**Hand-over after the customer visit: light-following robot, sold as a soldering kit**

The customer is a brand that sells electronics kits online to beginners and school clubs. They want a small floor robot that runs toward light, turns to the brighter side and stops in the dark. It is sold unbuilt, partly because built robots arrive bent. Most of their present returns are burnt-out driver parts and broken controls. They expect 20,000 a year.

What they need:

- A beginner builds it with a plain soldering iron and household hand tools.
- Built, it fits their clear display box: 120 mm long, 70 mm wide and 45 mm high inside.
- No more than 80 g, ready to run.
- It runs at 3 V from household cells that any shop sells, for at least two hours a set.
- At least 0.5 m/s on a smooth indoor floor or table. Carpet and outdoor use are not asked for.
- It must see a lamp dead ahead as well as one to the side.
- The owner sets it by hand, without tools, so that it runs straight in even light.
- It shows which side is being driven, because that is the lesson.
- A blocked drive or cells put in backwards must not damage it.
- Rough fingers: 50 N mm on anything that turns, held against its stop; 10 N on the power switch; 15 N on a cell as it is pressed in, with the robot standing on the floor.
- RoHS applies to everything in the bag, solder included.

We are a small electronics and plastics firm. In house we stamp sheet, form wire, turn, mould plastics and rubber, and pack. Regular suppliers cover castings, springs, extrusions, printed circuits, motors, labels and catalogue components.

**Design reasoning**

## What the brief fixes

Four cases size the robot:

- **Running:** 0.5 m/s at no more than 80 g.
- **Turning:** one side drives while the other stands.
- **Blocked:** a motor stands still at 3 V.
- **Fingers:** 15 N on a cell, 10 N on the switch, 50 N mm on a control.

Beginners with an iron need leaded parts on a roomy grid, so surface mounting is out.

## Choices that set the layout

| Question | Taken | Weighed against it | Why that loses |
|---|---|---|---|
| Chassis | the circuit board itself | board in a moulded tray | adds a mould and a piece, though the bare board is hardly stressed |
| Drive | sleeved motor shafts running on the floor | 30 mm wheels on the shafts | 0.13 N of push at 15 mm needs 2 N mm; the motor is rated at 0.2 |
| | | gearbox and wheels | would work, but adds gears, axles and a housing for a beginner to align |
| Shaft angle | 45° down and outward | level shafts | the motor's half thickness, 4.7 mm, exceeds the tyre's 1.5 mm radius, so the motor drags |
| Cells | two AAA, 23 g | two AA, about 46 g | 66 − 23 + 46 = 89 g, over the limit |
| Tail | plain roller | fixed skid | slides all the time; on a straight run the roller slides only in its bore, at 0.9/3.25 = 0.28 of that drag |
| | | swivel castor | needs a second pivot and more height |

From the tail forward come the roller, a 53 × 24 mm cell holder, the two motors side by side, then the trimmers and sensors. The board is 100 × 60 × 1.6 mm. The cells lie between roller and tyres, so the weight falls inside the three contacts: about 0.21 N on each tyre and 0.22 N on the roller. The tail stands lower, which pitches the board nose-up by 9.3°.

## Driving on a 3 mm tyre

Each motor is a bought open-frame 3 V type. I estimate 0.2 N mm at 6,000 rpm and 0.6 N mm stalled.

- **Speed:** π × 3 mm × 100 turns/s = 0.94 m/s before slip.
- **Push:** 0.2 / 1.5 = 0.13 N a tyre. I expect bearings and roller to take about half.
- **Against a wall:** at a friction of 0.8 the tyre slips at 0.21 × 0.8 × 1.5 = 0.25 N mm, well under stall. The tyre usually spins before the motor stops.
- **Shaft:** the worst case is a cell pressed at its front end, about 8 N on one tyre. At 6 mm sideways from the bush that is 48 N mm, or 145 MPa in the 1.5 mm shaft, which stainless steel 420 bears: even annealed it yields at about 345.

Turning is the tight case. The contacts are 54 mm apart, so what is left of one tyre's push gives 0.067 × 54 = 3.6 N mm. The roller must skid sideways: 0.22 N × 0.2 × 72 mm = 3.2 N mm. That settles the roller's material. Rubber at a friction of 0.8 would need 12.7 N mm, and the robot could not turn. HDPE is slippery enough, with little to spare.

## Holding the motors at their angle

A 9.4 mm thick motor at 45° through a 1.6 mm board takes 9.4/sin 45° + 1.6 = 14.9 mm. The window is 15 mm wide, so its two edges stop the motor from leaning more than half a degree further; the solder keeps it from tipping back upright. Along the board it is 18.8 mm for an 18.6 mm motor.

Solder seams 11 mm long join the frame to copper strips on the underside. The strips stay 0.5 mm from the routed edge, so the seam bridges 0.6 mm to the frame. The windows do not set depth. Left to the eye, a motor 1 mm too deep would put its tyre 0.7 mm out of level with the other. So a brass stop, stamped and folded from 0.5 mm sheet, stands on the web between the windows. With the board turned over, each end block comes to rest on one of its wings, 7.9 mm from the board's top face, and the motor keeps its depth and angle while it is soldered. The stop stays in the robot and needs no second mould.

## Seeing a lamp dead ahead

The sensors point 45° outward and 18° up from the board. With the board's pitch, a lamp dead ahead lies 52° off each axis. A narrow lens would miss it, so I take flat-topped phototransistors with a 75° half angle.

Each sensor governs the opposite motor, which turns the robot toward the brighter side. A 10 kΩ trimmer per channel sets the balance through a plug-in finger spindle. Both turn the same way: clockwise is keener. A red LED across each motor lights while that motor is driven; its long leads carry it forward as a feeler. As drawn, it stands on its sensor's side, opposite the motor it shows.

## Surviving a blocked drive

A stalled motor draws 240 mA. A 100 mA small-signal transistor would be overloaded, so the driver is a BC327, rated 800 mA in the same TO-92 case. Its worst heat comes at half voltage: 3² / (4 × 12 Ω) = 0.19 W, which a TO-92 bears: the BC327 is rated 0.625 W. With both motors stalled the rail takes 0.54 A through a 1 A switch. Reversed cells put 3 V on junctions that bear 5 V.

## A thumb on the cells

15 N at mid cell puts about 8.2 N on the roller, or 8.4 N with the robot's weight. Near the screw hole the board sees 8.2 × 32 = 262 N mm over a net width of 38 mm, which is 16 MPa. Laminate takes many times that, over 300.

A press at the cell's tail end puts about 13 N on the roller. A 1N4007 diode, with its round body and solderable leads, would be a ready-made axle, but each 0.8 mm lead would have 2.6 mm bare between case and solder. At 70 MPa its full plastic moment is 0.8³/6 × 70 = 6.0 N mm, so a lead gives way at 2 × 6.0 / 2.6 = 4.6 N, and the pair at 9.2 N, which is 3.8 N short.

The axle is therefore a 1.5 mm tinned steel wire, bent up into the board at both ends. Even with all 13 N at its middle and no help from the solder between its legs, it sees 13 × 16.6 / 4 = 54 N mm, or 163 MPa. Soft steel yields at about 200.

The wire also carries the iron's heat into the roller. The solder melts at 227 °C, HDPE at about 130. Wet paper round the roller and the bare wire keeps them near 100 while the ends are soldered; whether the roller still turns freely afterwards is to be tested.

## What we make and what we buy

| Piece | Material | Process | What the process asks |
|---|---|---|---|
| Board | FR4, copper underneath | etched, drilled, routed | 0.5 mm inside corners |
| Spindle, 2 | PA6-GF30 | injection moulded | taper both ways from one parting line |
| Roller | HDPE | extruded tube, cut | constant section |
| Tyre, 2 | natural rubber | extruded sleeving, cut | constant section |
| Motor link, 4 | copper wire | cut, bent, tinned | 0.9 mm bend radius |
| Axle | tinned steel wire | cut, bent | 1.5 mm bend radius; roller on before the second bend |
| Motor stop | brass sheet | stamped, folded | 0.5 mm inside radius |

At 40,000 a year the fluted, keyed spindle justifies a small mould. Roller and tyres are plain tubes and need none. Motors, cell holder with springs and leads, M3 screw and nut, cells, solder and all electronic parts are catalogue items. The motor stop and the axle add a stamping and a wire part of our own.

## Wiring a beginner can follow

The red and black holder leads loop to pads beside the tail notch. Four bent links join the motor terminals to the board. The rest of the board's wiring is copper on the underside.

## Building and mending it

1. Solder resistors, transistors, motor stop, switch, trimmers, sensors and LEDs.
2. Press in the spindles while a finger can still back each trimmer's rotor.
3. Screw down the holder and solder its leads.
4. Push in the axle, which comes with the roller on it, as far as its bends. Wrap the roller and the bare wire in wet paper, solder the axle from below and take the paper off.
5. Turn the board over on a table, with the LEDs past the edge, slide in the motors until they rest on the stop and solder their seams.
6. Solder the links, push on the tyres and snap in the cells.

Cells and tyres change without tools. A motor comes out with an iron.

## Check against the brief

| Target | Verdict |
|---|---|
| Iron and hand tools | met: the motor stop on the board sets the motors' depth, so no jig is needed; the roller on its hot axle to be tested, and so are the motors' nylon end blocks, which melt at about 220 °C and begin 1 mm from the seams: if they soften, the seams must be shorter |
| 120 × 70 × 45 mm | met: about 102 × 60 × 38 mm |
| 80 g | met by estimate: 66 g with cells |
| 3 V, two hours | 0.2 A with both sides running; about 0.8 Ah gives 4 h; to be tested |
| 0.5 m/s | 0.94 m/s before slip; to be tested |
| Lamp ahead and to the side | lamp ahead met, 52° against 75°; lamp to the side met, 48° off the near sensor; turning to be tested, 3.6 against 3.2 N mm |
| Stops in the dark | without sensor current both drivers stay off, but a lit LED about 10 mm from each sensor may hold a drive on; to be tested, and a shade fitted between them if it does |
| Set by hand, shows the driven side | setting met; the straight run itself to be tested; driven side missed: the two LEDs' tracks must be crossed over, so that each lights on its own motor's side |
| Blocked drive | drivers and switch met; winding heat, about 0.7 W, to be tested |
| Reversed cells | met |
| 50 N mm on a control | spindle key at 34 MPa, or about 51 with the notch at its shoulder, against about 60 in shear for damp PA6-GF30, met; the bought trimmer's stop to be tested |
| 10 N on the switch | pins estimated at 280 MPa against 350 MPa yield; to be tested |
| 15 N on a cell | axle met, at most 163 MPa against about 200; the tyres' free ends (up to 8 N) to be tested |
| RoHS | solder is tin-copper; supplier declarations still to be collected; the motors' spacers are brass with about 3% lead, so exemption 6(c) must be confirmed or lead-free ones ordered |

Weak spots still open:

- Only one screw's clamp keeps the holder from turning, and its nut is plain. A peg through one of the holder's spare holes would stop it, but the board needs a hole to match.
- The LED feelers stand on 0.5 mm leads and bend in a collision. The leads must be shortened until the board's nose takes the blow.
- Floor clearance at the axle's solder is about 2 mm, so the robot needs a smooth floor.

design.py (build123d, millimetres) builds the pieces and their assembly, and ends with product, the parts list, where each made piece names the folder of its shop programs. Its other words: bodies: what moves as one, the first standing still; joins: how the copies of a body hold; joints: a tree, each at 0 in the pose drawn; holds_by: the pair that keeps a setting, or hand, or load; stops: copies that meet at the end of a range; rolls: how it runs on the floor; cables: drawn only; order: each copy with the way it comes from, and how far; show: about six seconds of the product at work; along: threaded on before the wire is fixed; in_place: wound, tied or threaded where it sits; yearly: how many are made in a year; spec: the ratings, loads, sizes and flows of such a product; drives: what moves each axis. Part 1 of 2:

FILE: design.py
"""Running Microbug: a light-seeking beetle whose circuit board is its chassis."""
from math import atan, cos, degrees, hypot, pi, radians, sin, sqrt, tan

from build123d import *


# Places are on the deck, the board's top face: x forward from the tail edge, y to the left, z up.
LEFT, RIGHT = 1, -1
SIDES = (LEFT, RIGHT)
ON_FLOOR = (Align.CENTER, Align.CENTER, Align.MIN)
HANGING = (Align.CENTER, Align.CENTER, Align.MAX)

# Board
BOARD_L, BOARD_W = 100, 60
BOARD_T = 1.6
FLANK = [(0, 24.3, 8), (13.2, 24.3, 17), (27.6, 16.6, 14), (46, 24.7, 70), (66, 28.5, 110)]  # corners: x, y, radius
NOSE_X, LOBE_R = 94.7, 9
NOTCH_L, NOTCH_W = 6, 11.8
WINDOW_X, WINDOW_L = 73.5, 18.8  # 0.1 of play at each of the motor's arms
WINDOW_W, WEB_W = 15, 9.7  # the tilted motor takes 14.9: both edges bear on it and stop its tilt within half a degree
WINDOW_Y = (WEB_W + WINDOW_W) / 2
STRIP_W, STRIP_GAP = 1.5, 0.5  # the motors' copper strips stop short of the routed edge, and a full fillet spans the 0.6 to the frame
ROUTER_R = 0.5  # inside corners
SCREW_HOLE, FINE_HOLE, AXLE_HOLE, TAG_HOLE = 3.2, 0.8, 1.8, 1.3
LEAD_END = -BOARD_T - 1.4  # leads are clipped here

# Places on the board as x, y, heading: the left one is given, and the right one lies opposite
BASE_RESISTOR = (50.5, 18.6, 45)
SENSOR_RESISTOR = (65.7, 23.6, 0)
LED_RESISTOR = (79.2, 23.6, 0)
NPN_AT = (39.8, 14.8, 90)
PNP_AT = (57.5, 17.6, 0)
LED_AT = (87.8, 18.6, 45)
SENSOR_AT = (92.4, 23.2, 45)
TRIMMER_AT = (89.8, 7.4, 0)
SWITCH_AT = (9.5, 14)
SUPPLY_PAD = (8, 8.4)
REAR_MOTOR_PAD = (65.4, 1.5)
FRONT_MOTOR_PAD_X = {LEFT: 79.3, RIGHT: 84.1}

# Leaded parts, on the 2.54 grid
GRID = 2.54
POTTED = 0.7  # how far a lead reaches into its case
RESISTOR_D, RESISTOR_WAIST, RESISTOR_L, RESISTOR_CAP, RESISTOR_WIRE = 2.4, 2.0, 6.3, 1.8, 0.6  # DIN 0207
RESISTOR_PITCH, RESISTOR_Z = 4 * GRID, 1.3
TO92_D, TO92_H, TO92_FLAT, TO92_LEG = 4.8, 4.6, 1.3, 0.5  # JEDEC TO-92
TO92_SHIFT, NPN_STAND, PNP_STAND = 0.5, 2.6, 4.6  # the case's place over its outer holes
LAMP_D, LAMP_RIM_D, LAMP_RIM_H, LAMP_WIRE, LED_H, SENSOR_H = 3, 3.8, 0.9, 0.5, 5, 4.2  # T-1 package
LED_SEAT, LED_HEADING, LED_RISE = (100, 23.4, 13), 28, 25
FEELER_FOOT, FEELER_NECK, FEELER_R = 2, 8.5, 7
SENSOR_REACH, SENSOR_Z, SENSOR_RISE, SENSOR_BEND_R = 2.8, 6, 18, 2.5

# Trimmer (10 mm upright, pins 5 x 2.5) and its spindle
TRIMMER_D, TRIMMER_T, TRIMMER_Z, TRIMMER_WALL, TRIMMER_RECESS, TRIMMER_FOOT = 10, 3.9, 7.7, 0.8, 1, 6.4
TRIMMER_PITCH, TRIMMER_STRIP, TRIMMER_PIN, TRIMMER_TAG_W, TRIMMER_TAG_H = 5, 0.3, 1.1, 2, 4.7
KNOB_D, KNOB_OUT, DISH_D, DISH_DEPTH, EYELET_D, EYELET_H = 6, 0.2, 6.4, 0.3, 1.5, 0.4
KNOB_HUB, KNOB_PLAY, LUG_W, LUG_T, TRIMMER_SWING = 4, 0.05, 1, 1.3, 120
SPINDLE_D, SPINDLE_L, GRIP_D, GRIP_L, FLUTES, FLUTE_DEPTH = 2.9, 10.2, 3.1, 5, 14, 0.15
KEY_AF, KEY_L, KEY_PLAY = 2, 3, 0.04  # the trimmer's hexagon socket
KEY_RIB_R, KEY_PRESS = 0.3, 0.2  # ribs that bite into its flats, by twice the mould's tolerance

# Slide switch (right-angle, 3 mm pitch)
SWITCH_L, SWITCH_W, SWITCH_H, SWITCH_SHEET, SWITCH_BASE_T, SWITCH_SETBACK = 10.6, 4.6, 5.5, 0.3, 1, 0.9
SWITCH_PITCH, SWITCH_BLADE, SWITCH_TAB_X, SWITCH_TAB_W = 3, 2, 3.2, 1.6
SWITCH_PIN_W, SWITCH_PIN_T = 1, 0.7  # the blades' tails; 10 N on the knob gives 280 MPa in brass that yields at 350
SLIDER_W, SLIDER_OUT, SLIDER_GROOVES, SLIDER_GROOVE = 3, 3, 3, 0.3

# Cells and their holder, whose origin is the middle of its underside
CELL_D, CELL_L, CELL_NUB_D, CELL_NUB_H = 10.3, 44.3, 3.7, 1.2  # IEC LR03
CELL_CRIMP_AT, CELL_CRIMP_R, CELL_CRIMP_DEPTH = 2.5, 0.8, 0.15
CELL_Y, CELL_Z = 5.7, 6.5
HOLDER_X, HOLDER_L, HOLDER_W, HOLDER_H = 36.5, 53, 24, 12.5
END_WALL, SHOULDER_R, RIM_R, RECESS_D = 1.8, 4.5, 0.5, 7
FLOOR, CORNER_R, DRAFT = 1.5, 0.5, 0.75
CRADLE_R = 5.25  # takes the largest IEC LR03
LIP_FROM, LIP_TO, LIP_Z, LIP_LEAD_IN, LIP_END_R = 9, 22.7, 9.4, 0.6, 1.5
RIB_T, RIB_H, GUSSET_FOOT, GUSSET_H = 0.9, 2.4, 13, 10.5
GUSSET_KNEE = (18, 8)  # over the cells' axis beside each lip: a cell has 0.1 of play inward, and the lip overhangs it by 0.7
RAMP_W, RAMP_GAP = 3, 0.1  # the lead-in over each plus contact ends so far above the contact and behind its face
LINK_SLOT_W, LINK_SLOT_Z, LINK_SLOT_H, LINK_SLOT_IN = 1.8, 4.2, 5.5, 1
SPARE_HOLE, SPARE_AT = 3, (15, -2.6)
EJECTOR_D, EJECTOR_X, EJECTOR_DEPTH = 5.5, 19.5, 0.15
SCREW_D, SCREW_L, SCREW_HEAD_D, SCREW_HEAD_H, SCREW_SLOT = 3, 8, 5.5, 1.65, 0.8  # ISO 2009 M3 x 8
SCREW_TOP = 1.9  # 0.3 clear of the largest cells
NUT_AF, NUT_H = 5.5, 2.4  # ISO 4032 M3

# The holder's contacts and leads
RIVET_D, RIVET_HOLE, RIVET_GRIP, RIVET_BORE_FROM = 2, 2.2, 1.6, -0.5
RIVET_HEAD_D, RIVET_HEAD_H, RIVET_BORE, ROLL_D, ROLL_H = 4.4, 0.6, 1.3, 3.2, 0.4
TAG_T, TAG_D, TAG_TIP_D, TAG_EYE = 0.3, 4.6, 2, 0.8
SPRING_WIRE, SPRING_BASE_R, SPRING_TOP_R, SPRING_TURNS = 0.5, 3.8, 2.6, 4
SPRING_FREE = 10  # pressed to about 4, each spring gives 3.5 N
LEAD_D, LEAD_CORE, LEAD_HOLE, LEAD_EXIT = 1.3, 0.6, 1.5, (1.9, 3.1)
LEAD_LOOPS = {LEFT: [(6, 4.4, 3.3), (2.6, 9.5, 4.5), (1.2, 12.6, 8), (3.4, 12, 9.6), (6.8, 9.3, 4.6)],
              RIGHT: [(4.6, -1.2, 3.4), (0.4, -7, 4.3), (0.7, -14.6, 5), (5, -17, 5.4), (7.8, -11.6, 3.8)]}

# Motor: z runs out along the shaft from the steel end face, x across the magnets
MOTOR_TILT = 45
MOTOR_SINK = 11.3  # the shaft crosses the board's middle so far behind the steel end; the end block then stands 8 above the deck
MOTOR_W, MOTOR_T, MOTOR_L, FRAME_L, FRAME_T = 18.6, 9.4, 19.3, 17.2, 0.6
FLANGE_X, END_FLANGE, MITRE_GAP, DENT_R = 6, 1.3, 0.15, 0.9
FINGER_W, FINGER_X, FINGER_CURL, FOLD_W, FOLD_L = 1.3, 4.3, 1.4, 1.3, 2.8
MAGNET_X, MAGNET_L, STACK_Z = 4.6, 7, -7.6
BLOCK_L, BLOCK_W, BLOCK_STEP, EAR_GAP, GROOVE_R, GROOVE_DEPTH = 4.5, 11.6, 0.8, 1.2, 1.6, 0.4
BOSS_D, BOSS_H, BOSS_BLEND, SLIT_R, SLIT_W, SLIT_FROM, SLIT_ARC = 3.8, 1, 0.4, 2.7, 0.6, 108, 42
BLOCK_WALL = 0.9
BUSH_D, BUSH_OUT, BUSH_IN, COLLAR_D, COLLAR_H = 3.4, 1, 1.2, 4.4, 0.8
SHAFT_D, SHAFT_OUT, SHAFT_BACK = 1.5, 8.5, 2
SHAFT_PLAY, END_FLOAT, WASHER_D, WASHER_T = 0.04, 0.1, 2.8, 0.3
CORE_D, CORE_L, LAMINATIONS, SHOE_T, SHOE_ARC, INSULATOR_T = 8.6, 6.5, 13, 0.65, 102, 0.4
CORE_HUB, STEM_W, COIL_BUILD, COIL_FROM, COIL_TO = 2.6, 1.4, 1.25, 1.35, 3.05
COMMUTATOR_D, COMMUTATOR_L, SEGMENT_T, SEGMENT_ARC, RISER_D, RISER_T, HOOK_W = 3, 4.4, 0.25, 110, 5, 0.6, 0.8
BRUSH_T, BRUSH_W, BRUSH_Y, BRUSH_Z, BRUSH_PAST = 0.08, 1.4, 2.9, -16.4, 1.2
TERMINAL_X, TERMINAL_W, TERMINAL_T, TERMINAL_OUT = 6.5, 2, 0.2, 2
TYRE_D, TYRE_L, TYRE_TIP = 3, 9, 11
TYRE_BORE = 1.1  # 0.4 under the shaft, twice the tolerance of the sleeving
LINK_D, LINK_BEND_R, LINK_LAP, LINK_KNEE, LINK_INSET = 0.6, 0.9, 3.2, 1.2, 0.8

# Motor stop, folded from sheet: each end block's upper edge rests under a wing, (8 + 4.7 - 0.4) sin 45 - 0.8 = 7.9 above the deck
STOP_L, STOP_SPAN, STOP_LEG, STOP_UNDER, STOP_T, STOP_PIN = 7, 21, 4, 7.9, 0.5, 1

# Tail roller and its axle
ROLLER_D, ROLLER_L, ROLLER_X, ROLLER_Z, AXLE_Y = 6.5, 10, 2.5, -2.7, 8.3
ROLLER_BORE = 1.8
AXLE_D, AXLE_BEND_R = 1.5, 1.5  # 15 N on a cell's tail end puts 13 N on the roller: at most 163 MPa in the axle

# Solder
JOINT_D, JOINT_H, JOINT_BORE, BEAD_D = 1.8, 1.1, 0.6, 2.2
AXLE_PAD = 3.8
SEAM_L, SEAM_H, SEAM_Y = 11, 1.4, 13.5

# Sizes that follow from those above
WALL_X = HOLDER_L / 2 - END_WALL
CRADLE_Z = CELL_Z + CRADLE_R - CELL_D / 2
LIP_TIP_Y = CELL_Y + sqrt(CRADLE_R**2 - (LIP_Z - CRADLE_Z) ** 2)
TAG_REACH = hypot(CELL_Y - LEAD_EXIT[0], CELL_Z - LEAD_EXIT[1])
TAG_DIP = degrees(atan((CELL_Z - LEAD_EXIT[1]) / (CELL_Y - LEAD_EXIT[0])))
EYE_R = (RIVET_HOLE + SPRING_WIRE) / 2
LINK_SPRING_L = 2 * WALL_X - CELL_L - RIVET_HEAD_H - TAG_T
TAIL_SPRING_L = LINK_SPRING_L - SPRING_WIRE
RIVET_SEATS = [(-1, LEFT, TAG_T), (-1, RIGHT, TAG_T + SPRING_WIRE), (1, RIGHT, SPRING_WIRE)]  # end, side, metal under the head
PLUS_SEATS = RIVET_SEATS[::2]  # the two that a cell's pip bears on
RISER_Z = STACK_Z - CORE_L / 2 - INSULATOR_T - COIL_BUILD - 2 * END_FLOAT
WING_Z = BLOCK_STEP - MOTOR_L
SEAM_W = (WINDOW_L - MOTOR_W) / 2 + STRIP_GAP + STRIP_W
LINK_Z = -MOTOR_L - TERMINAL_OUT + LINK_INSET


def motor_place(side):
    """The motor in its window: the shaft points down and outward."""
    shaft = Vector(0, side * cos(radians(MOTOR_TILT)), -sin(radians(MOTOR_TILT)))
    middle = Vector(WINDOW_X, side * WINDOW_Y, -BOARD_T / 2)
    return Plane(middle + shaft * MOTOR_SINK, x_dir=(side, 0, 0), z_dir=shaft).location


def stance():
    """The nose-up angle at which the roller and the rims of both tyres touch the floor."""
    tip, pitch = (motor_place(LEFT) * Pos(0, 0, TYRE_TIP)).position, 0
    for _ in range(30):
        rim = TYRE_D / 2 * sqrt(1 - (sin(radians(MOTOR_TILT)) * cos(pitch)) ** 2)
        pitch = atan((ROLLER_Z - tip.Z + (rim - ROLLER_D / 2) / cos(pitch)) / (tip.X - ROLLER_X))
    return degrees(pitch)


PITCH = stance()
DECK = Pos(ROLLER_X, 0, ROLLER_D / 2) * Rot(0, -PITCH, 0) * Pos(-ROLLER_X, 0, -ROLLER_Z)


def spot(at, side):
    """A part's place on the deck, on the left or mirrored to the right."""
    x, y, heading = at
    return Pos(x, side * y) * Rot(0, 0, side * heading)


def point(place, x=0, y=0, z=0):
    return tuple((place * Pos(x, y, z)).position)


def way(place, x, y, z):
    return tuple(Vector(point(place, x, y, z)) - place.position)


RESISTOR_PINS = [(-RESISTOR_PITCH / 2, 0), (RESISTOR_PITCH / 2, 0)]
TO92_PINS = [(0, GRID), (GRID, 0), (0, -GRID)]  # collector, base, emitter
LAMP_PINS = [(0, GRID / 2), (0, -GRID / 2)]
TRIMMER_PINS = [(0, -TRIMMER_PITCH / 2), (-TRIMMER_PITCH / 2, 0), (0, TRIMMER_PITCH / 2)]  # anticlockwise end, wiper, clockwise end, seen from the spindle
SWITCH_PINS = [(k * SWITCH_PITCH, 0) for k in (-1, 0, 1)]
STOP_PINS = [(s * (STOP_L - STOP_T) / 2, 0) for s in SIDES]


def motor_pads(side):
    """The front and the rear pad of a motor's links."""
    return [(FRONT_MOTOR_PAD_X[side], 0), (REAR_MOTOR_PAD[0], side * REAR_MOTOR_PAD[1])]


def footprints():
    """Each part's place, pins and drill. Channel 1 lies on the right and drives the left motor M1."""
    parts = {
        "SW1": (Pos(*SWITCH_AT), SWITCH_PINS, TAG_HOLE),
        "J1": (Pos(SUPPLY_PAD[0], 0), [(0, side * SUPPLY_PAD[1]) for side in SIDES], FINE_HOLE),
        "H1": (Pos(ROLLER_X, 0), [(0, side * AXLE_Y) for side in SIDES], AXLE_HOLE),
        "ST1": (Pos(WINDOW_X, 0), STOP_PINS, TAG_HOLE),
    }
    for k, side in enumerate((RIGHT, LEFT)):
        for n, at in enumerate((SENSOR_RESISTOR, BASE_RESISTOR, LED_RESISTOR), 1):
            parts[f"R{3 * k + n}"] = (spot(at, side), RESISTOR_PINS, FINE_HOLE)
        parts[f"Q{2 * k + 1}"] = (spot(NPN_AT, side), TO92_PINS, FINE_HOLE)
        parts[f"Q{2 * k + 2}"] = (spot(PNP_AT, side), TO92_PINS, FINE_HOLE)
        parts[f"Q{k + 5}"] = (spot(SENSOR_AT, side), LAMP_PINS[::side], FINE_HOLE)
        parts[f"D{k + 1}"] = (spot(LED_AT, side), LAMP_PINS[::-side], FINE_HOLE)
        parts[f"RV{k + 1}"] = (spot(TRIMMER_AT, side), TRIMMER_PINS, TAG_HOLE)
        parts[f"M{k + 1}"] = (Pos(WINDOW_X, 0), [(x - WINDOW_X, y) for x, y in motor_pads(-side)], FINE_HOLE)
    return parts


def bent_wire(corners, d, radius):
    """Round wire that runs from corner to corner, with a bend of the given radius at each."""
    corners = [Vector(c) for c in corners]
    with BuildPart() as wire:
        with BuildLine():
            start = corners[0]
            for before, corner, after in zip(corners, corners[1:], corners[2:]):
                into, out = (corner - before).normalized(), (after - corner).normalized()
                setback = radius * tan(radians(into.get_angle(out)) / 2)
                Line(start, corner - into * setback)
                start = corner + out * setback
                TangentArc(corner - into * setback, start, tangent=into)
            Line(start, corners[-1])
        with BuildSketch(Plane(corners[0], z_dir=corners[1] - corners[0])):
            Circle(d / 2)
        sweep()
    return wire.part


# ---------------------------------------------------------------- board

def make_board():
    """The bare board, underside at z = 0."""
    lobe = (BOARD_L - LOBE_R, BOARD_W / 2 - LOBE_R)
    with BuildPart() as board:
        with BuildSketch() as outline:
            Polygon((0, 0), (NOSE_X, 0), (NOSE_X, lobe[1]), (lobe[0], FLANK[-1][1]), *[c[:2] for c in FLANK[::-1]], align=None)
            for x, y, radius in FLANK:
                fillet(outline.vertices().sort_by_distance((x, y))[0], radius)
            with Locations(lobe):
                Circle(LOBE_R)
            fillet(outline.vertices().filter_by(lambda v: v.X > lobe[0] - LOBE_R and v.Y > 1), 2 * ROUTER_R)
            mirror(about=Plane.XZ)
            RectangleRounded(2 * NOTCH_L, NOTCH_W, ROUTER_R, mode=Mode.SUBTRACT)
            with Locations([(WINDOW_X, side * WINDOW_Y) for side in SIDES]):
                RectangleRounded(WINDOW_L, WINDOW_W, ROUTER_R, mode=Mode.SUBTRACT)
            with Locations((HOLDER_X, 0)):
                Circle(SCREW_HOLE / 2, mode=Mode.SUBTRACT)
            for place, pins, drill in footprints().values():
                with Locations([point(place, *pin) for pin in pins]):
                    Circle(drill / 2, mode=Mode.SUBTRACT)
        extrude(amount=BOARD_T)
    return board.part


# ---------------------------------------------------------------- cell holder, sold complete with its contacts and leads

def lean(height):
    return height * tan(radians(DRAFT))


def end_wall_holes(end):
    """Recesses and holes of the front (1) or rear (-1) wall; the link spring's wire passes the rib in the front wall's slot."""
    outside, inward = end * HOLDER_L / 2, (-end, 0, 0)
    stacks = {side: stack for wall, side, stack in RIVET_SEATS if wall == end}
    through = END_WALL + lean(HOLDER_H)
    with BuildPart() as holes:
        for side in SIDES:
            with Locations(Plane((outside, side * CELL_Y, CELL_Z), z_dir=inward)):
                Cylinder(RECESS_D / 2, END_WALL + stacks.get(side, SPRING_WIRE) - RIVET_GRIP, align=ON_FLOOR)
                Cylinder(RIVET_HOLE / 2, through, align=ON_FLOOR)
            if end < 0:
                with Locations(Plane((outside, side * LEAD_EXIT[0], LEAD_EXIT[1]), z_dir=inward)):
                    Cylinder(LEAD_HOLE / 2, through, align=ON_FLOOR)
        if end > 0:
            with BuildSketch(Plane.YZ.offset(outside)):
                with Locations((0, LINK_SLOT_Z)):
                    RectangleRounded(LINK_SLOT_W, LINK_SLOT_H, CORNER_R / 2, align=(Align.CENTER, Align.MIN))
            extrude(amount=-END_WALL - LINK_SLOT_IN)
    return holes.part


def make_holder():
    inner = CELL_Y + CRADLE_R
    crown_r = HOLDER_W / 2 - lean(CRADLE_Z) - CELL_Y
    with BuildPart() as holder:
        # End walls with round shoulders, and the trough between them
        with BuildSketch(Plane.YZ) as end_wall:
            Trapezoid(HOLDER_W, HOLDER_H, 90 - DRAFT, align=(Align.CENTER, Align.MIN))
            fillet(end_wall.vertices().group_by(Axis.Y)[-1], SHOULDER_R)
        extrude(amount=HOLDER_L / 2, both=True)
        fillet(holder.faces().filter_by(Axis.X).edges().filter_by(lambda edge: edge.center().Z > FLOOR), RIM_R)
        with BuildPart(mode=Mode.SUBTRACT) as trough:
            with BuildSketch(Plane.XY.offset(CRADLE_Z)):
                RectangleRounded(2 * (WALL_X + lean(CRADLE_Z - CELL_Z)), 2 * inner, 2 * CORNER_R)
            extrude(amount=FLOOR - CRADLE_Z, taper=DRAFT)
            fillet(trough.edges().group_by(Axis.Z)[0], CORNER_R)
        with BuildSketch(Plane.XZ):
            Polygon(*[(s * (WALL_X + lean(z - CELL_Z)), z) for s, z in ((-1, CRADLE_Z), (1, CRADLE_Z), (1, HOLDER_H), (-1, HOLDER_H))], align=None)
        extrude(amount=HOLDER_W, both=True, mode=Mode.SUBTRACT)
        # A shallow cradle for each cell, with the ejectors' marks
        with BuildSketch(Plane.YZ):
            with Locations([(side * CELL_Y, CRADLE_Z) for side in SIDES]):
                Circle(CRADLE_R)
            Rectangle(HOLDER_W, 4 * FLOOR, mode=Mode.INTERSECT)
        extrude(amount=WALL_X - 2 * CORNER_R, both=True, mode=Mode.SUBTRACT)
        with Locations((0, 0, CRADLE_Z - CRADLE_R - EJECTOR_DEPTH)), GridLocations(2 * EJECTOR_X, 2 * CELL_Y, 2, 2):
            Cylinder(EJECTOR_D / 2, FLOOR, align=ON_FLOOR, mode=Mode.SUBTRACT)
        # Four lips curl over the cells; their tops slope inward as a lead-in
        with BuildPart():
            with BuildSketch(Plane.YZ.offset(LIP_FROM)):
                with BuildLine():
                    top = (CELL_Y + sqrt(crown_r**2 - (LIP_Z + LIP_LEAD_IN - CRADLE_Z) ** 2), LIP_Z + LIP_LEAD_IN)
                    Polyline(top, (LIP_TIP_Y + LIP_LEAD_IN / 4, LIP_Z + LIP_LEAD_IN * 3 / 4), (LIP_TIP_Y, LIP_Z))
                    RadiusArc((LIP_TIP_Y, LIP_Z), (inner, CRADLE_Z), CRADLE_R)
                    Line((inner, CRADLE_Z), (CELL_Y + crown_r, CRADLE_Z))
                    RadiusArc((CELL_Y + crown_r, CRADLE_Z), top, -crown_r)
                make_face()
            extrude(amount=LIP_TO - LIP_FROM)
            with BuildSketch(Plane.XZ):
                with Locations((LIP_FROM, 0)):
                    RectangleRounded(LIP_TO - LIP_FROM, LIP_Z + LIP_LEAD_IN, LIP_END_R, align=(Align.MIN, Align.MIN))
            extrude(amount=HOLDER_W, both=True, mode=Mode.INTERSECT)
            mirror(about=Plane.YZ)
            mirror(about=Plane.XZ)
        # The rib between the cells arches up to both end walls and keeps the cells under the lips
        with BuildPart():
            with BuildSketch(Plane.YZ) as rib:
                Trapezoid(RIB_T + 2 * lean(CELL_Z), GUSSET_H, 90 - DRAFT, align=(Align.CENTER, Align.MIN))
                Rectangle(3 * RIB_T, FLOOR, align=(Align.CENTER, Align.MIN))
                fillet(rib.vertices().group_by(Axis.Y)[1].sort_by(Axis.X)[1:3], CORNER_R)
            extrude(amount=WALL_X + lean(HOLDER_H), both=True)
            with BuildSketch(Plane.XZ):
                with BuildLine():
                    Polyline((WALL_X, GUSSET_H), (0, GUSSET_H), (0, RIB_H), (GUSSET_FOOT, RIB_H))
                    ThreePointArc((GUSSET_FOOT, RIB_H), GUSSET_KNEE, (WALL_X, GUSSET_H))
                make_face()
                mirror(about=Plane.YZ)
            extrude(amount=2 * RIB_T, both=True, mode=Mode.SUBTRACT)
        # A ramp leads each cell's pip from the top of the wall onto its contact
        for end, side, stack in PLUS_SEATS:
            nose, foot, back = WALL_X - stack - RIVET_HEAD_H + RAMP_GAP, CELL_Z + TAG_D / 2 + RAMP_GAP, WALL_X + END_WALL / 3
            with BuildSketch(Plane.XZ.offset(-side * CELL_Y)):
                ramp = [(nose, foot), (back, foot), (back, HOLDER_H), (WALL_X + lean(HOLDER_H - CELL_Z), HOLDER_H)]
                Polygon(*[(end * x, z) for x, z in ramp[::end]], align=None)
            extrude(amount=RAMP_W / 2, both=True)
        # The countersunk fixing hole, two spare ones, and the holes of the end walls
        with Locations((0, 0, FLOOR)):
            sink_r = SCREW_D / 2 + SCREW_HEAD_H - SCREW_TOP + FLOOR
            Cylinder(SCREW_HEAD_D / 2 + 0.2, RIB_H, align=ON_FLOOR, mode=Mode.SUBTRACT)
            CounterSinkHole(SCREW_HOLE / 2, sink_r, counter_sink_angle=90)
        with Locations([(s * SPARE_AT[0], s * SPARE_AT[1]) for s in SIDES]):
            Hole(SPARE_HOLE / 2)
        for end in (1, -1):
            add(end_wall_holes(end), mode=Mode.SUBTRACT)
    return holder.part


def make_rivet():
    """Semi-tubular contact rivet as set: the head stands on z = 0, the tail is rolled over outside the wall."""
    tail = -RIVET_GRIP - ROLL_H
    with BuildPart() as rivet:
        with BuildSketch(Plane.XZ) as section:
            Polygon((0, RIVET_HEAD_H), (0, RIVET_BORE_FROM), (RIVET_BORE / 2, RIVET_BORE_FROM), (RIVET_BORE / 2, tail), (ROLL_D / 2, tail), (ROLL_D / 2, -RIVET_GRIP),
                    (RIVET_D / 2, -RIVET_GRIP), (RIVET_D / 2, 0), (RIVET_HEAD_D / 2, 0), (RIVET_HEAD_D / 2, RIVET_HEAD_H), align=None)
            fillet([*section.vertices().group_by(Axis.Y)[0], section.vertices().group_by(Axis.Y)[-1].sort_by(Axis.X)[-1]], 0.3)
        revolve(axis=Axis.Z)
    return rivet.part


def make_tag():
    # Solder tag under a rear rivet; its eye lies behind the lead's hole
    with BuildPart() as tag:
        with BuildSketch():
            flank = (TAG_D - TAG_TIP_D) / 2 / TAG_REACH
            nx, ny = flank, sqrt(1 - flank**2)
            Polygon(*[(x + d / 2 * nx, s * d / 2 * ny) for x, d, s in ((0, TAG_D, -1), (TAG_REACH, TAG_TIP_D, -1), (TAG_REACH, TAG_TIP_D, 1), (0, TAG_D, 1))], align=None)
            for x, d, hole in ((0, TAG_D, RIVET_HOLE), (TAG_REACH, TAG_TIP_D, TAG_EYE)):
                with Locations((x, 0)):
                    Circle(d / 2)
                    Circle(hole / 2, mode=Mode.SUBTRACT)
        extrude(amount=TAG_T)
    return tag.part


def polar(radius, angle, z, x=0):
    return (x + radius * cos(radians(angle)), radius * sin(radians(angle)), z)


def cone_coils(length, start):
    """Points along the conical coils of a contact spring at its fitted length, from the given angle on."""
    steps, rise = 12 * SPRING_TURNS, length - SPRING_WIRE
    share = [min(k / (steps - 3), 1) for k in range(steps + 1)]
    return [polar(SPRING_BASE_R + (SPRING_TOP_R - SPRING_BASE_R) * k / steps, start + 30 * k, SPRING_WIRE / 2 + rise * s) for k, s in enumerate(share)]


def coiled(points):
    with BuildPart() as spring:
        with BuildLine() as path:
            Spline(*points)
        with BuildSketch(Plane(points[0], z_dir=path.line % 0)):
            Circle(SPRING_WIRE / 2)
        sweep()
    return spring.part


def make_tail_spring():
    """Minus contact: an eye for the rivet spirals out into the cone."""
    eye = [polar(EYE_R, 30 * k, SPRING_WIRE / 2) for k in range(10)]
    spiral = [polar(EYE_R + (SPRING_BASE_R - EYE_R) * sin(pi * k / 16) ** 2, 270 + 30 * k, SPRING_WIRE / 2) for k in range(1, 8)]
    return coiled(eye + spiral + cone_coils(TAIL_SPRING_L, 150))


def make_link_spring():
    """The cone behind one cell and, in the same wire, the series link to the other cell's rivet."""
    z, span = SPRING_WIRE / 2, 2 * CELL_Y
    leave = 90 - degrees(atan((SPRING_BASE_R - EYE_R) / span))
    eye = [polar(EYE_R, leave - 30 * k, z, span) for k in range(9, -1, -1)]
    coils = cone_coils(LINK_SPRING_L, leave)
    link = [tuple(Vector(eye[-1]) + (Vector(coils[0]) - Vector(eye[-1])) * k / 8) for k in range(1, 8)]
    return coiled(eye + link + coils)


def make_cell():
    with BuildPart() as cell:
        Cylinder(CELL_D / 2, CELL_L - CELL_NUB_H, align=ON_FLOOR)
        fillet(cell.edges().filter_by(GeomType.CIRCLE), 0.5)
        Cylinder(CELL_NUB_D / 2, CELL_L, align=ON_FLOOR)
        fillet(cell.edges().sort_by(Axis.Z)[-1], 0.3)
        with Locations((0, 0, CELL_CRIMP_AT)):
            Torus(CELL_D / 2 + CELL_CRIMP_R - CELL_CRIMP_DEPTH, CELL_CRIMP_R, mode=Mode.SUBTRACT)
    return cell.part


def make_screw():
    """Slotted countersunk screw, its top at z = 0."""
    with BuildPart() as screw:
        with BuildSketch(Plane.XZ):
            rim = SCREW_HEAD_H - (SCREW_HEAD_D - SCREW_D) / 2
            Polygon((0, 0), (0, -SCREW_L), (SCREW_D / 2 - 0.3, -SCREW_L), (SCREW_D / 2, 0.3 - SCREW_L), (SCREW_D / 2, -SCREW_HEAD_H), (SCREW_HEAD_D / 2, -rim), (SCREW_HEAD_D / 2, 0), align=None)
        revolve(axis=Axis.Z)
        Box(SCREW_SLOT, SCREW_HEAD_D, 2 * SCREW_SLOT, mode=Mode.SUBTRACT)
    return screw.part


def make_nut():
    """Plain nut, bearing on z = 0."""
    with BuildPart() as nut:
        Cylinder(NUT_AF / sqrt(3), NUT_H, align=ON_FLOOR)
        chamfer(nut.edges().filter_by(GeomType.CIRCLE), 0.35)
        with BuildSketch():
            RegularPolygon(NUT_AF / 2, 6, major_radius=False)
        extrude(amount=NUT_H, mode=Mode.INTERSECT)
        Hole(SCREW_D / 2)
    return nut.part


# ---------------------------------------------------------------- motor

def make_motor_frame():
    """Steel U with folded flanges, fingers that locate the magnets, and tabs that close on the end block."""
    inner_w, inner_t = MOTOR_W - 2 * FRAME_T, MOTOR_T - 2 * FRAME_T
    with BuildPart() as frame:
        Box(MOTOR_W, MOTOR_T, FRAME_L, align=HANGING)
        fillet(frame.edges().filter_by_position(Axis.Z, 1 - FRAME_L, 0), FRAME_T)
        with Locations((0, 0, -FRAME_T)):
            Box(inner_w, inner_t, FRAME_L, align=HANGING, mode=Mode.SUBTRACT)
        with Locations((0, 0, -END_FLANGE)):
            Box(2 * FLANGE_X, MOTOR_T, FRAME_L, align=HANGING, mode=Mode.SUBTRACT)
        with BuildPart():
            for z in (STACK_Z + MAGNET_L / 2, STACK_Z - MAGNET_L / 2 - FINGER_W):
                with BuildSketch(Plane.XY.offset(z)) as finger:
                    top, tip = MOTOR_T / 2, MOTOR_T / 2 - FINGER_CURL
                    Polygon((FLANGE_X, top), (FINGER_X, top), (FINGER_X, tip), (FINGER_X + FRAME_T, tip), (FINGER_X + FRAME_T, inner_t / 2), (FLANGE_X, inner_t / 2), align=None)
                    fillet(finger.vertices().sort_by_distance((FINGER_X, top))[0], FRAME_T * 1.3)
                extrude(amount=FINGER_W)
            with BuildSketch(Plane.YZ.offset(FLANGE_X)) as fold:
                back = WING_Z - FRAME_T
                Polygon((top, -FRAME_L), (inner_t / 2, -FRAME_L), (inner_t / 2, WING_Z), (top - FOLD_L, WING_Z), (top - FOLD_L, back), (top, back), align=None)
                fillet(fold.vertices().sort_by_distance((top, back))[0], FRAME_T * 1.3)
            extrude(amount=FOLD_W)
            mirror(about=Plane.XZ)
            mirror(about=Plane.YZ)
        with BuildSketch(Plane.XZ):  # the mitres where the flanges meet
            for s in SIDES:
                with BuildLine(mode=Mode.PRIVATE) as mitre:
                    Line((s * FLANGE_X, -END_FLANGE), (s * (inner_w / 2 - MITRE_GAP), -FRAME_T - MITRE_GAP))
                SlotArc(mitre.edge(), MITRE_GAP)
        extrude(amount=MOTOR_T, both=True, mode=Mode.SUBTRACT)
        # A dent stiffens each bend of the U
        bends = [Pos(s * MOTOR_W / 2, 0) * Rot(0, -s * 45, 0) for s in SIDES]
        with BuildPart():
            with Locations(bends):
                Cylinder(DENT_R + FRAME_T, MOTOR_T)
            with Locations((0, 0, -FRAME_T)):
                Box(inner_w, inner_t, FRAME_L, align=HANGING, mode=Mode.INTERSECT)
        with Locations(bends):
            Cylinder(DENT_R, MOTOR_T, mode=Mode.SUBTRACT)
        Cylinder(COLLAR_D / 2, COLLAR_H, align=ON_FLOOR)
        Hole(BUSH_D / 2)
    return frame.part


def make_magnet():
    """Ferrite slab, in place against the frame's +x arm."""
    with BuildPart() as magnet:
        with Locations((MAGNET_X, 0, STACK_Z)):
            Box(MOTOR_W / 2 - FRAME_T - MAGNET_X, MOTOR_T - 2 * FRAME_T, MAGNET_L, align=(Align.MIN, Align.CENTER, Align.CENTER))
        chamfer(magnet.edges().filter_by(Axis.Z).group_by(Axis.X)[0], 0.5)
    return magnet.part


def make_bush():
    with BuildPart() as bush:
        with Locations((0, 0, -BUSH_IN)):
            Cylinder(BUSH_D / 2, BUSH_IN + BUSH_OUT, align=ON_FLOOR)
        chamfer(bush.edges().filter_by(GeomType.CIRCLE), 0.15)
        Hole((SHAFT_D + SHAFT_PLAY) / 2)
    return bush.part


def make_brush():
    """A thin spring leaf, bent 0.3 further than it sits, on a stiff terminal through the end block."""
    # It meets the commutator on the magnets' axis, so each coil is reversed as its pole faces a magnet
    x = COMMUTATOR_D / 2 + 0.01
    with BuildPart() as brush:
        with BuildSketch(Plane.XY.offset(BRUSH_Z)):
            with Locations((x, BRUSH_Y)):
                Rectangle(TERMINAL_X - x, BRUSH_T, align=(Align.MIN, Align.MAX))
                Rectangle(BRUSH_T, BRUSH_Y + BRUSH_PAST, align=(Align.MIN, Align.MAX))
            with Locations((TERMINAL_X, BRUSH_Y)):  # the terminal's arm carries the leaf as far as the brush chamber
                Rectangle(TERMINAL_X - BLOCK_W / 2 + BLOCK_WALL, TERMINAL_T, align=(Align.MAX, Align.MAX))
        extrude(amount=BRUSH_W / 2, both=True)
        with BuildSketch(Plane.YZ.offset(TERMINAL_X)) as terminal:
            with Locations((-TERMINAL_W / 2, BRUSH_Z)):
                Rectangle(TERMINAL_W / 2 + BRUSH_Y, BRUSH_W, align=(Align.MIN, Align.CENTER))
            with Locations((0, BRUSH_Z)):
                Rectangle(TERMINAL_W, MOTOR_L + TERMINAL_OUT + BRUSH_Z, align=(Align.CENTER, Align.MAX))
            fillet(terminal.vertices().group_by(Axis.Y)[0], 0.5)
        extrude(amount=-TERMINAL_T)
    return brush.part


def make_end_block():
    """Nylon block: brush chamber, rear bearing, wings inside the frame and four ears on its arms."""
    inner_w, inner_t, face = MOTOR_W - 2 * FRAME_T, MOTOR_T - 2 * FRAME_T, BLOCK_L - MOTOR_L
    ear_x = FLANGE_X + FOLD_W
    with BuildPart() as block:
        with Locations((0, 0, face)):
            Box(BLOCK_W, MOTOR_T, BLOCK_L, align=HANGING)
        chamfer(block.edges().filter_by(Axis.X).group_by(Axis.Z)[0], 0.4)
        with Locations([(0, s * (MOTOR_T / 2 + GROOVE_R - GROOVE_DEPTH), face) for s in SIDES]):
            Cylinder(GROOVE_R, BLOCK_L, align=HANGING, mode=Mode.SUBTRACT)
        with Locations((0, 0, face)):
            Box(inner_w, inner_t, BLOCK_L - BLOCK_STEP, align=HANGING)
        with BuildPart() as ears:
            with Locations((0, 0, -FRAME_L)), GridLocations(MOTOR_W / 2 + ear_x, (MOTOR_T + EAR_GAP) / 2, 2, 2):
                Box(MOTOR_W / 2 - ear_x, (MOTOR_T - EAR_GAP) / 2, MOTOR_L - FRAME_L, align=HANGING)
            chamfer(ears.edges().group_by(Axis.Z)[0], 0.3)
        with Locations((0, 0, -MOTOR_L)):
            Cylinder(BOSS_D / 2, BOSS_H, align=HANGING)
        fillet(block.edges().sort_by(Axis.Z)[0], 0.35)
        fillet(block.edges().filter_by(GeomType.CIRCLE).filter_by(lambda edge: edge.is_closed).sort_by(Axis.Z)[-1], BOSS_BLEND)
        with Locations((0, 0, face)):  # brush chamber
            Box(BLOCK_W - 2 * BLOCK_WALL, inner_t - 2 * BLOCK_WALL, BLOCK_L - BLOCK_WALL, align=HANGING, mode=Mode.SUBTRACT)
        with BuildSketch(Plane.XY.offset(-MOTOR_L)):
            for start in (SLIT_FROM, SLIT_FROM + 180):
                with BuildLine(mode=Mode.PRIVATE) as slit:
                    CenterArc((0, 0), SLIT_R, start, SLIT_ARC)
                SlotArc(slit.edge(), SLIT_W)
        extrude(amount=BLOCK_WALL, mode=Mode.SUBTRACT)
        Hole((SHAFT_D + SHAFT_PLAY) / 2)
        with PolarLocations(0, 2):
            add(make_brush(), mode=Mode.SUBTRACT)
    return block.part


def make_shaft():
    with BuildPart() as shaft:
        with Locations((0, 0, SHAFT_OUT)):
            Cylinder(SHAFT_D / 2, SHAFT_OUT + MOTOR_L + SHAFT_BACK, align=HANGING)
        chamfer(shaft.edges().filter_by(GeomType.CIRCLE), 0.3)
    return shaft.part


def pole_outline():
    """Three T-shaped poles round the shaft."""
    with BuildSketch() as poles:
        with BuildSketch(mode=Mode.PRIVATE) as shoe:
            Circle(CORE_D / 2)
            Circle(CORE_D / 2 - SHOE_T, mode=Mode.SUBTRACT)
            Polygon((0, 0), polar(CORE_D, -SHOE_ARC / 2, 0)[:2], polar(CORE_D, SHOE_ARC / 2, 0)[:2], align=None, mode=Mode.INTERSECT)
            Rectangle(CORE_D / 2 - SHOE_T / 2, STEM_W, align=(Align.MIN, Align.CENTER))
        with PolarLocations(0, 3):
            add(shoe.sketch)
        Circle(CORE_HUB / 2)
        Circle(SHAFT_D / 2, mode=Mode.SUBTRACT)
    return poles.sketch


def make_core():
    """The stack of laminations, with their seams."""
    with BuildPart() as core:
        extrude(pole_outline(), amount=CORE_L / 2, both=True)
        with BuildSketch(Plane.XZ):
            with Locations((CORE_D / 2, 0)), GridLocations(0, CORE_L / LAMINATIONS, 1, LAMINATIONS - 1):
                Rectangle(0.08, 0.08, rotation=45)
        revolve(axis=Axis.Z, mode=Mode.SUBTRACT)
    return core.part


def make_insulator():
    """End plate of the core, with a sleeve under the coil heads."""
    with BuildPart() as insulator:
        extrude(pole_outline(), amount=INSULATOR_T)
        Cylinder(CORE_HUB / 2, STACK_Z - CORE_L / 2 - RISER_Z, align=ON_FLOOR)
        Hole(SHAFT_D / 2)
    return insulator.part


def make_coil():
    """The winding round the pole that points along +x."""
    height = CORE_L + 2 * INSULATOR_T
    with BuildPart() as coil:
        with BuildSketch(Plane.YZ.offset(COIL_FROM)):
            RectangleRounded(STEM_W + 2 * COIL_BUILD, height + 2 * COIL_BUILD, COIL_BUILD + 0.4)
        extrude(amount=COIL_TO - COIL_FROM)
        fillet(coil.edges().group_by(Axis.X)[-1], 0.5)
        Box(CORE_D, STEM_W, height, mode=Mode.SUBTRACT)
    return coil.part


def make_commutator_hub():
    # Carries the three bars
    with BuildPart() as hub:
        Cylinder(RISER_D / 2, RISER_T, align=HANGING)
        Cylinder(COMMUTATOR_D / 2 - SEGMENT_T, RISER_T + COMMUTATOR_L, align=HANGING)
        Hole(SHAFT_D / 2)
    return hub.part


def make_commutator_bars():
    """Three copper bars, each with the hook to which two coil ends are soldered."""
    outer, inner, back = COMMUTATOR_D / 2, COMMUTATOR_D / 2 - SEGMENT_T, -RISER_T - SEGMENT_T
    with BuildPart() as bars:
        with BuildPart(mode=Mode.PRIVATE) as bar:
            with BuildSketch(Plane.XZ.rotated((0, 0, -SEGMENT_ARC / 2))):
                with Locations((inner, -RISER_T)):
                    Rectangle(SEGMENT_T, COMMUTATOR_L, align=(Align.MIN, Align.MAX))
            revolve(axis=Axis.Z, revolution_arc=SEGMENT_ARC)
            with BuildSketch(Plane.XZ):
                rim = RISER_D / 2
                Polygon((outer - 0.1, back), (rim + SEGMENT_T, back), (rim + SEGMENT_T, 0.15), (rim, 0.15), (rim, -RISER_T), (outer - 0.1, -RISER_T), align=None)
            extrude(amount=HOOK_W / 2, both=True)
        with PolarLocations(0, 3, start_angle=60):
            add(bar.part)
    return bars.part


def make_thrust_washer():
    # Between the commutator and the end block
    with BuildPart() as washer:
        Cylinder(WASHER_D / 2, WASHER_T, align=HANGING)
        Hole(SHAFT_D / 2)
    return washer.part


def make_spacer():
    # Brass sleeve between the rotor and the bush
    with BuildPart() as spacer:
        Cylinder(CORE_HUB / 2, RISER_Z - 2 * STACK_Z - BUSH_IN - END_FLOAT, align=HANGING)
        Hole(SHAFT_D / 2)
    return spacer.part


def make_motor_stop():
    """A bridge between the motors: its legs stand on the deck, and the end blocks come to rest under its wings."""
    out, top = STOP_L / 2, STOP_UNDER + STOP_T
    with BuildPart() as stop:
        with BuildSketch(Plane.XZ) as section:
            Polygon((out, 0), (out, top), (-out, top), (-out, 0), (STOP_T - out, 0), (STOP_T - out, STOP_UNDER), (out - STOP_T, STOP_UNDER), (out - STOP_T, 0), align=None)
            fillet(section.vertices().group_by(Axis.Y)[1], STOP_T)
            fillet(section.vertices().group_by(Axis.Y)[-1], 2 * STOP_T)
        extrude(amount=STOP_LEG / 2, both=True)
        with Locations((0, 0, STOP_UNDER)):  # the wings end where the legs' bends begin
            Box(STOP_L - 4 * STOP_T, STOP_SPAN, STOP_T, align=ON_FLOOR)
        with Locations(STOP_PINS):
            Box(STOP_T, STOP_PIN, -LEAD_END, align=HANGING)
    return stop.part


def make_tyre():
    """Rubber sleeve on the shaft; the rim of its end runs on the floor."""
    with BuildPart() as tyre:
        Cylinder(TYRE_D / 2, TYRE_L, align=ON_FLOOR)
        Hole(TYRE_BORE / 2)
    return tyre.part


def link_corners(side, end):
    """A motor link from the origin of its pad: up through the board, then along the face of the front (1) or rear (-1) terminal."""
    pad = Vector(motor_pads(side)[end < 0])
    inward = abs(pad.X - WINDOW_X) < TERMINAL_X
    x = end * side * (TERMINAL_X - TERMINAL_T - LINK_D / 2 if inward else TERMINAL_X + LINK_D / 2)
    low, high = sorted((Vector(point(motor_place(side), x, s * LINK_LAP / 2, LINK_Z)) - pad for s in SIDES), key=lambda p: p.Z)
    return [(0, 0, LEAD_END), (0, 0, LINK_KNEE), tuple(low), tuple(high)]


def make_left_front_link():
    return bent_wire(link_corners(LEFT, 1), LINK_D, LINK_BEND_R)


def make_right_front_link():
    return bent_wire(link_corners(RIGHT, 1), LINK_D, LINK_BEND_R)


def make_left_rear_link():
    return bent_wire(link_corners(LEFT, -1), LINK_D, LINK_BEND_R)


def make_right_rear_link():
    return bent_wire(link_corners(RIGHT, -1), LINK_D, LINK_BEND_R)


# ---------------------------------------------------------------- tail roller

def make_roller():
    with BuildPart() as roller:
        Cylinder(ROLLER_D / 2, ROLLER_L)
        Hole(ROLLER_BORE / 2)
    return roller.part


def make_axle():
    """Both ends turn up into the board and end flush with the deck."""
    return bent_wire([(0, -AXLE_Y, -ROLLER_Z), (0, -AXLE_Y, 0), (0, AXLE_Y, 0), (0, AXLE_Y, -ROLLER_Z)], AXLE_D, AXLE_BEND_R)


# ---------------------------------------------------------------- electronic parts

def make_resistor():
    with BuildPart() as body:
        with Locations(Pos(0, 0, RESISTOR_Z) * Rot(0, 90, 0)):
            with Locations([(0, 0, s * (RESISTOR_L - RESISTOR_CAP) / 2) for s in SIDES]):
                Cylinder(RESISTOR_D / 2, RESISTOR_CAP)
            fillet(body.edges().filter_by(GeomType.CIRCLE), 0.7)
            Cylinder(RESISTOR_WAIST / 2, RESISTOR_L - RESISTOR_CAP)
            with Locations([(0, 0, s * RESISTOR_L / 2) for s in SIDES]):
                Cylinder(RESISTOR_WIRE / 2, 2 * POTTED, mode=Mode.SUBTRACT)
    return body.part


def make_resistor_lead():
    x = RESISTOR_PITCH / 2
    return bent_wire([(x, 0, LEAD_END), (x, 0, RESISTOR_Z), (RESISTOR_L / 2 - POTTED, 0, RESISTOR_Z)], RESISTOR_WIRE, 1)


def make_transistor():
    """TO-92 case on z = 0, its flat toward -x."""
    with BuildPart() as case:
        with BuildSketch():
            Circle(TO92_D / 2)
            split(bisect_by=Plane.YZ.offset(-TO92_FLAT))
        extrude(amount=TO92_H)
        fillet(case.edges().group_by(Axis.Z)[-1], 0.25)
        with GridLocations(0, GRID / 2, 1, 3):
            Cylinder(TO92_LEG / 2, POTTED, align=ON_FLOOR, mode=Mode.SUBTRACT)
    return case.part


def transistor_leg(spread, stand):
    """A leg that rises from its hole and is cranked along +x to the case."""
    return bent_wire([(0, 0, LEAD_END), (0, 0, TO92_LEG), (spread, 0, stand - TO92_LEG), (spread, 0, stand + POTTED)], TO92_LEG, TO92_LEG)


def make_npn_outer_leg():
    return transistor_leg(hypot(TO92_SHIFT, GRID / 2), NPN_STAND)


def make_npn_base_leg():
    return transistor_leg(GRID - TO92_SHIFT, NPN_STAND)


def make_pnp_outer_leg():
    return transistor_leg(hypot(TO92_SHIFT, GRID / 2), PNP_STAND)


def make_pnp_base_leg():
    return transistor_leg(GRID - TO92_SHIFT, PNP_STAND)


def lamp_case(height, top_r):
    with BuildPart() as case:
        Cylinder(LAMP_D / 2, height, align=ON_FLOOR)
        fillet(case.edges().sort_by(Axis.Z)[-1], top_r)
        Cylinder(LAMP_RIM_D / 2, LAMP_RIM_H, align=ON_FLOOR)
        with Locations(LAMP_PINS):
            Cylinder(LAMP_WIRE / 2, POTTED, align=ON_FLOOR, mode=Mode.SUBTRACT)
    return case.part


def make_led():
    return lamp_case(LED_H, LAMP_D / 2 - 0.05)


def make_sensor():
    return lamp_case(SENSOR_H, 0.4)


def led_place(side):
    x, y, z = LED_SEAT
    return Pos(x, side * y, z) * Rot(0, 0, side * LED_HEADING) * Rot(0, 90 - LED_RISE, 0)


def feeler(side, outer):
    """One of an LED's long leads, which rises half a pitch from the origin of the LED's pads and sweeps forward."""
    pin, pads = (0, side * outer * GRID / 2), spot(LED_AT, side)
    seat = pads.inverse() * led_place(side)
    return bent_wire([(*pin, LEAD_END), (*pin, FEELER_FOOT), point(seat, *pin, -FEELER_NECK), point(seat, *pin, POTTED)], LAMP_WIRE, FEELER_R)


def make_left_led_anode():
    return feeler(LEFT, 1)


def make_left_led_cathode():
    return feeler(LEFT, -1)


def make_right_led_anode():
    return feeler(RIGHT, 1)


def make_right_led_cathode():
    return feeler(RIGHT, -1)


SENSOR_SEAT = Pos(SENSOR_REACH, 0, SENSOR_Z) * Rot(0, 90 - SENSOR_RISE, 0)


def make_sensor_lead():
    knee = SENSOR_Z - SENSOR_REACH * tan(radians(SENSOR_RISE))
    return bent_wire([(0, 0, LEAD_END), (0, 0, knee), point(SENSOR_SEAT, 0, 0, POTTED)], LAMP_WIRE, SENSOR_BEND_R)


def make_lead_end():
    """The stripped end of a battery lead, through its pad."""
    with BuildPart() as end:
        Cylinder(LEAD_CORE / 2, -LEAD_END, align=HANGING)
    return end.part


# The trimmer's origin is on the deck between its two front pins
TRIMMER_FRONT = Plane.YZ.offset(-TRIMMER_STRIP / 2).shift_origin((-TRIMMER_STRIP / 2, 0, TRIMMER_Z))
TRIMMER_BACK = TRIMMER_FRONT.offset(-TRIMMER_T)


def make_trimmer_case():
    with BuildPart() as case:
        with BuildSketch(TRIMMER_BACK):
            Circle(TRIMMER_D / 2)
            Rectangle(TRIMMER_FOOT, TRIMMER_D / 2, align=(Align.CENTER, Align.MAX))
        extrude(amount=TRIMMER_T)
        fillet(case.edges().filter_by(GeomType.CIRCLE), 0.3)
        with BuildSketch(TRIMMER_BACK):
            Circle(TRIMMER_D / 2 - TRIMMER_WALL)
            Rectangle(TRIMMER_TAG_W, 2 * TRIMMER_D)
        extrude(amount=TRIMMER_RECESS, mode=Mode.SUBTRACT)
        with BuildSketch(TRIMMER_FRONT):
            Circle(DISH_D / 2)
        extrude(amount=-DISH_DEPTH, mode=Mode.SUBTRACT)
        with BuildSketch(TRIMMER_BACK):
            Circle(KNOB_HUB / 2 + KNOB_PLAY)
        extrude(amount=TRIMMER_T, mode=Mode.SUBTRACT)
        with BuildSketch(TRIMMER_BACK.offset(TRIMMER_RECESS)):  # the way of the rotor's stop lug
            Circle(KNOB_D / 2 + 2 * KNOB_PLAY)
            for s in SIDES:
                with Locations(Rot(0, 0, 90 + s * TRIMMER_SWING) * Pos(0, s * LUG_W / 2)):
                    Rectangle(KNOB_D, KNOB_D, align=(Align.MIN, Align.MIN if s > 0 else Align.MAX), mode=Mode.SUBTRACT)
        extrude(amount=LUG_T + 2 * KNOB_PLAY, mode=Mode.SUBTRACT)
    return case.part


def make_trimmer_rotor():
    with BuildPart() as rotor:
        with BuildSketch(TRIMMER_BACK.offset(-KNOB_OUT)):
            Circle(KNOB_D / 2)
        extrude(amount=KNOB_OUT + TRIMMER_RECESS - TRIMMER_STRIP - KNOB_PLAY)
        fillet(rotor.edges().sort_by(Axis.X)[0], 0.3)
        with BuildSketch(TRIMMER_BACK):
            Circle(KNOB_HUB / 2)
        extrude(amount=TRIMMER_T)
        with BuildSketch(TRIMMER_BACK.offset(TRIMMER_RECESS + KNOB_PLAY)):  # stop lug
            Rectangle(LUG_W, KNOB_D / 2 - 2 * KNOB_PLAY, align=(Align.CENTER, Align.MIN))
        extrude(amount=LUG_T)
        with BuildSketch(TRIMMER_FRONT):
            RegularPolygon(KEY_AF / 2, 6, major_radius=False)
        extrude(amount=-KEY_L - 0.2, mode=Mode.SUBTRACT)
    return rotor.part

def make_trimmer_terminal():
    """One end of the carbon track: a tag riveted to the case's front, with shoulders that stand on the deck."""
    with BuildPart() as terminal:
        with BuildSketch(Plane.YZ):
            Rectangle(TRIMMER_TAG_W, TRIMMER_TAG_H, align=(Align.CENTER, Align.MIN))
            Rectangle(TRIMMER_PIN, -LEAD_END, align=(Align.CENTER, Align.MAX))
        extrude(amount=TRIMMER_STRIP / 2, both=True)
        with BuildSketch(Plane.YZ.offset(TRIMMER_STRIP / 2)):
            with Locations((0, TRIMMER_TAG_H - TRIMMER_TAG_W / 2)):
                Circle(EYELET_D / 2)
        extrude(amount=EYELET_H)
        fillet(terminal.edges().sort_by(Axis.X)[-1], 0.3)
    return terminal.part


def make_trimmer_collector():
    """The wiper's ring behind the case, with its cranked leg."""
    ring = TRIMMER_BACK.offset(TRIMMER_RECESS - TRIMMER_STRIP)
    with BuildPart() as collector:
        with BuildSketch(ring):
            Circle(TRIMMER_D / 2 - 1.5 * TRIMMER_WALL)
            Rectangle(TRIMMER_PIN, TRIMMER_D / 2, align=(Align.CENTER, Align.MAX))
            Rectangle(TRIMMER_TAG_W - TRIMMER_STRIP, TRIMMER_D / 2 - TRIMMER_STRIP, align=(Align.CENTER, Align.MIN))
            Circle(KNOB_HUB / 2 + KNOB_PLAY, mode=Mode.SUBTRACT)
        extrude(amount=TRIMMER_STRIP)
        with BuildSketch(Plane.XZ):
            top_x, pin_x, top = ring.origin.X, -(TRIMMER_PITCH + TRIMMER_STRIP) / 2, TRIMMER_Z - TRIMMER_D / 2
            crank = [(top_x, top), (top_x, 0.8 * top), (pin_x, 0.3 * top), (pin_x, LEAD_END)]
            Polygon(*crank, *[(x + TRIMMER_STRIP, z) for x, z in crank[::-1]], align=None)
        extrude(amount=TRIMMER_PIN / 2, both=True)
    return collector.part


def make_spindle():
    """Plug-in spindle: the shoulder at z = 0 stops on the rotor, and the ribbed hexagon below it is pressed in."""
    neck = SPINDLE_L - GRIP_L
    with BuildPart() as spindle:
        Cone(SPINDLE_D / 2 - lean(neck), SPINDLE_D / 2, neck, align=ON_FLOOR)
        for z in (neck, SPINDLE_L):
            with BuildSketch(Plane.XY.offset(z)):
                Polygon(*[polar(GRIP_D / 2 - lean(z - neck) - FLUTE_DEPTH * (k % 2), 180 * k / FLUTES, 0)[:2] for k in range(2 * FLUTES)], align=None)
        loft(ruled=True)
        with BuildSketch():
            RegularPolygon((KEY_AF - KEY_PLAY) / 2, 6, major_radius=False)
        extrude(amount=-KEY_L)
        chamfer(spindle.edges().group_by(Axis.Z)[0], 0.3)
        with BuildPart() as ribs:
            with PolarLocations((KEY_AF + KEY_PRESS) / 2 - KEY_RIB_R, 6, start_angle=30):
                Cylinder(KEY_RIB_R, KEY_L - KEY_RIB_R, align=HANGING)
            chamfer(ribs.edges().group_by(Axis.Z)[0], 0.2)
    return spindle.part


# The switch's origin is on the deck at its middle pin; the slider points to +y
SWITCH_INSIDE, SWITCH_FACE = SWITCH_SETBACK + SWITCH_BASE_T, SWITCH_SETBACK + SWITCH_W
OUTWARD = (Align.CENTER, Align.MIN, Align.CENTER)


def make_switch_shell():
    depth = SWITCH_FACE - SWITCH_INSIDE
    with BuildPart() as shell:
        with Locations((0, SWITCH_INSIDE, SWITCH_H / 2)):
            Box(SWITCH_L, depth, SWITCH_H, align=OUTWARD)
            fillet(shell.edges().group_by(Axis.Y)[-1], SWITCH_SHEET)
            Box(SWITCH_L - 2 * SWITCH_SHEET, depth - SWITCH_SHEET, SWITCH_H - 2 * SWITCH_SHEET, align=OUTWARD, mode=Mode.SUBTRACT)
            Box(SLIDER_W + SWITCH_PITCH, depth, SLIDER_W + 0.2, align=OUTWARD, mode=Mode.SUBTRACT)
        # Four tabs are folded round the base
        for z, inward in ((0, Align.MIN), (SWITCH_H, Align.MAX)):
            with Locations([(s * SWITCH_TAB_X, SWITCH_SETBACK - SWITCH_SHEET, z) for s in SIDES]):
                Box(SWITCH_TAB_W, SWITCH_BASE_T + SWITCH_SHEET, SWITCH_SHEET, align=(Align.CENTER, Align.MIN, inward))
                Box(SWITCH_TAB_W, SWITCH_SHEET, SWITCH_BASE_T, align=(Align.CENTER, Align.MIN, inward))
    return shell.part


def make_switch_pin():
    """A stamped blade, bent down from the base: its shoulders stand on the deck and its tail goes through the board."""
    with BuildPart() as pin:
        with BuildSketch(Plane.YZ) as section:
            back, top = -SWITCH_PIN_T / 2, (SWITCH_H + SWITCH_PIN_T) / 2
            Polygon((back, 0), (-back, 0), (-back, top - SWITCH_PIN_T), (SWITCH_INSIDE, top - SWITCH_PIN_T), (SWITCH_INSIDE, top), (back, top), align=None)
            fillet(section.vertices().sort_by_distance((-back, top - SWITCH_PIN_T))[0], SWITCH_PIN_T / 2)
            fillet(section.vertices().sort_by_distance((back, top))[0], 1.5 * SWITCH_PIN_T)
        extrude(amount=SWITCH_BLADE / 2, both=True)
        Box(SWITCH_PIN_W, SWITCH_PIN_T, -LEAD_END, align=HANGING)
        chamfer(pin.edges().group_by(Axis.Z)[0], 0.2)
    return pin.part


def make_switch_base():
    """Laminate plate that carries the pins; the shell's tabs pass through its notches."""
    with BuildPart() as base:
        with Locations((0, SWITCH_SETBACK, SWITCH_H / 2)):
            Box(SWITCH_L, SWITCH_BASE_T, SWITCH_H, align=OUTWARD)
        add(make_switch_shell(), mode=Mode.SUBTRACT)
        with Locations(SWITCH_PINS):
            add(make_switch_pin(), mode=Mode.SUBTRACT)
    return base.part
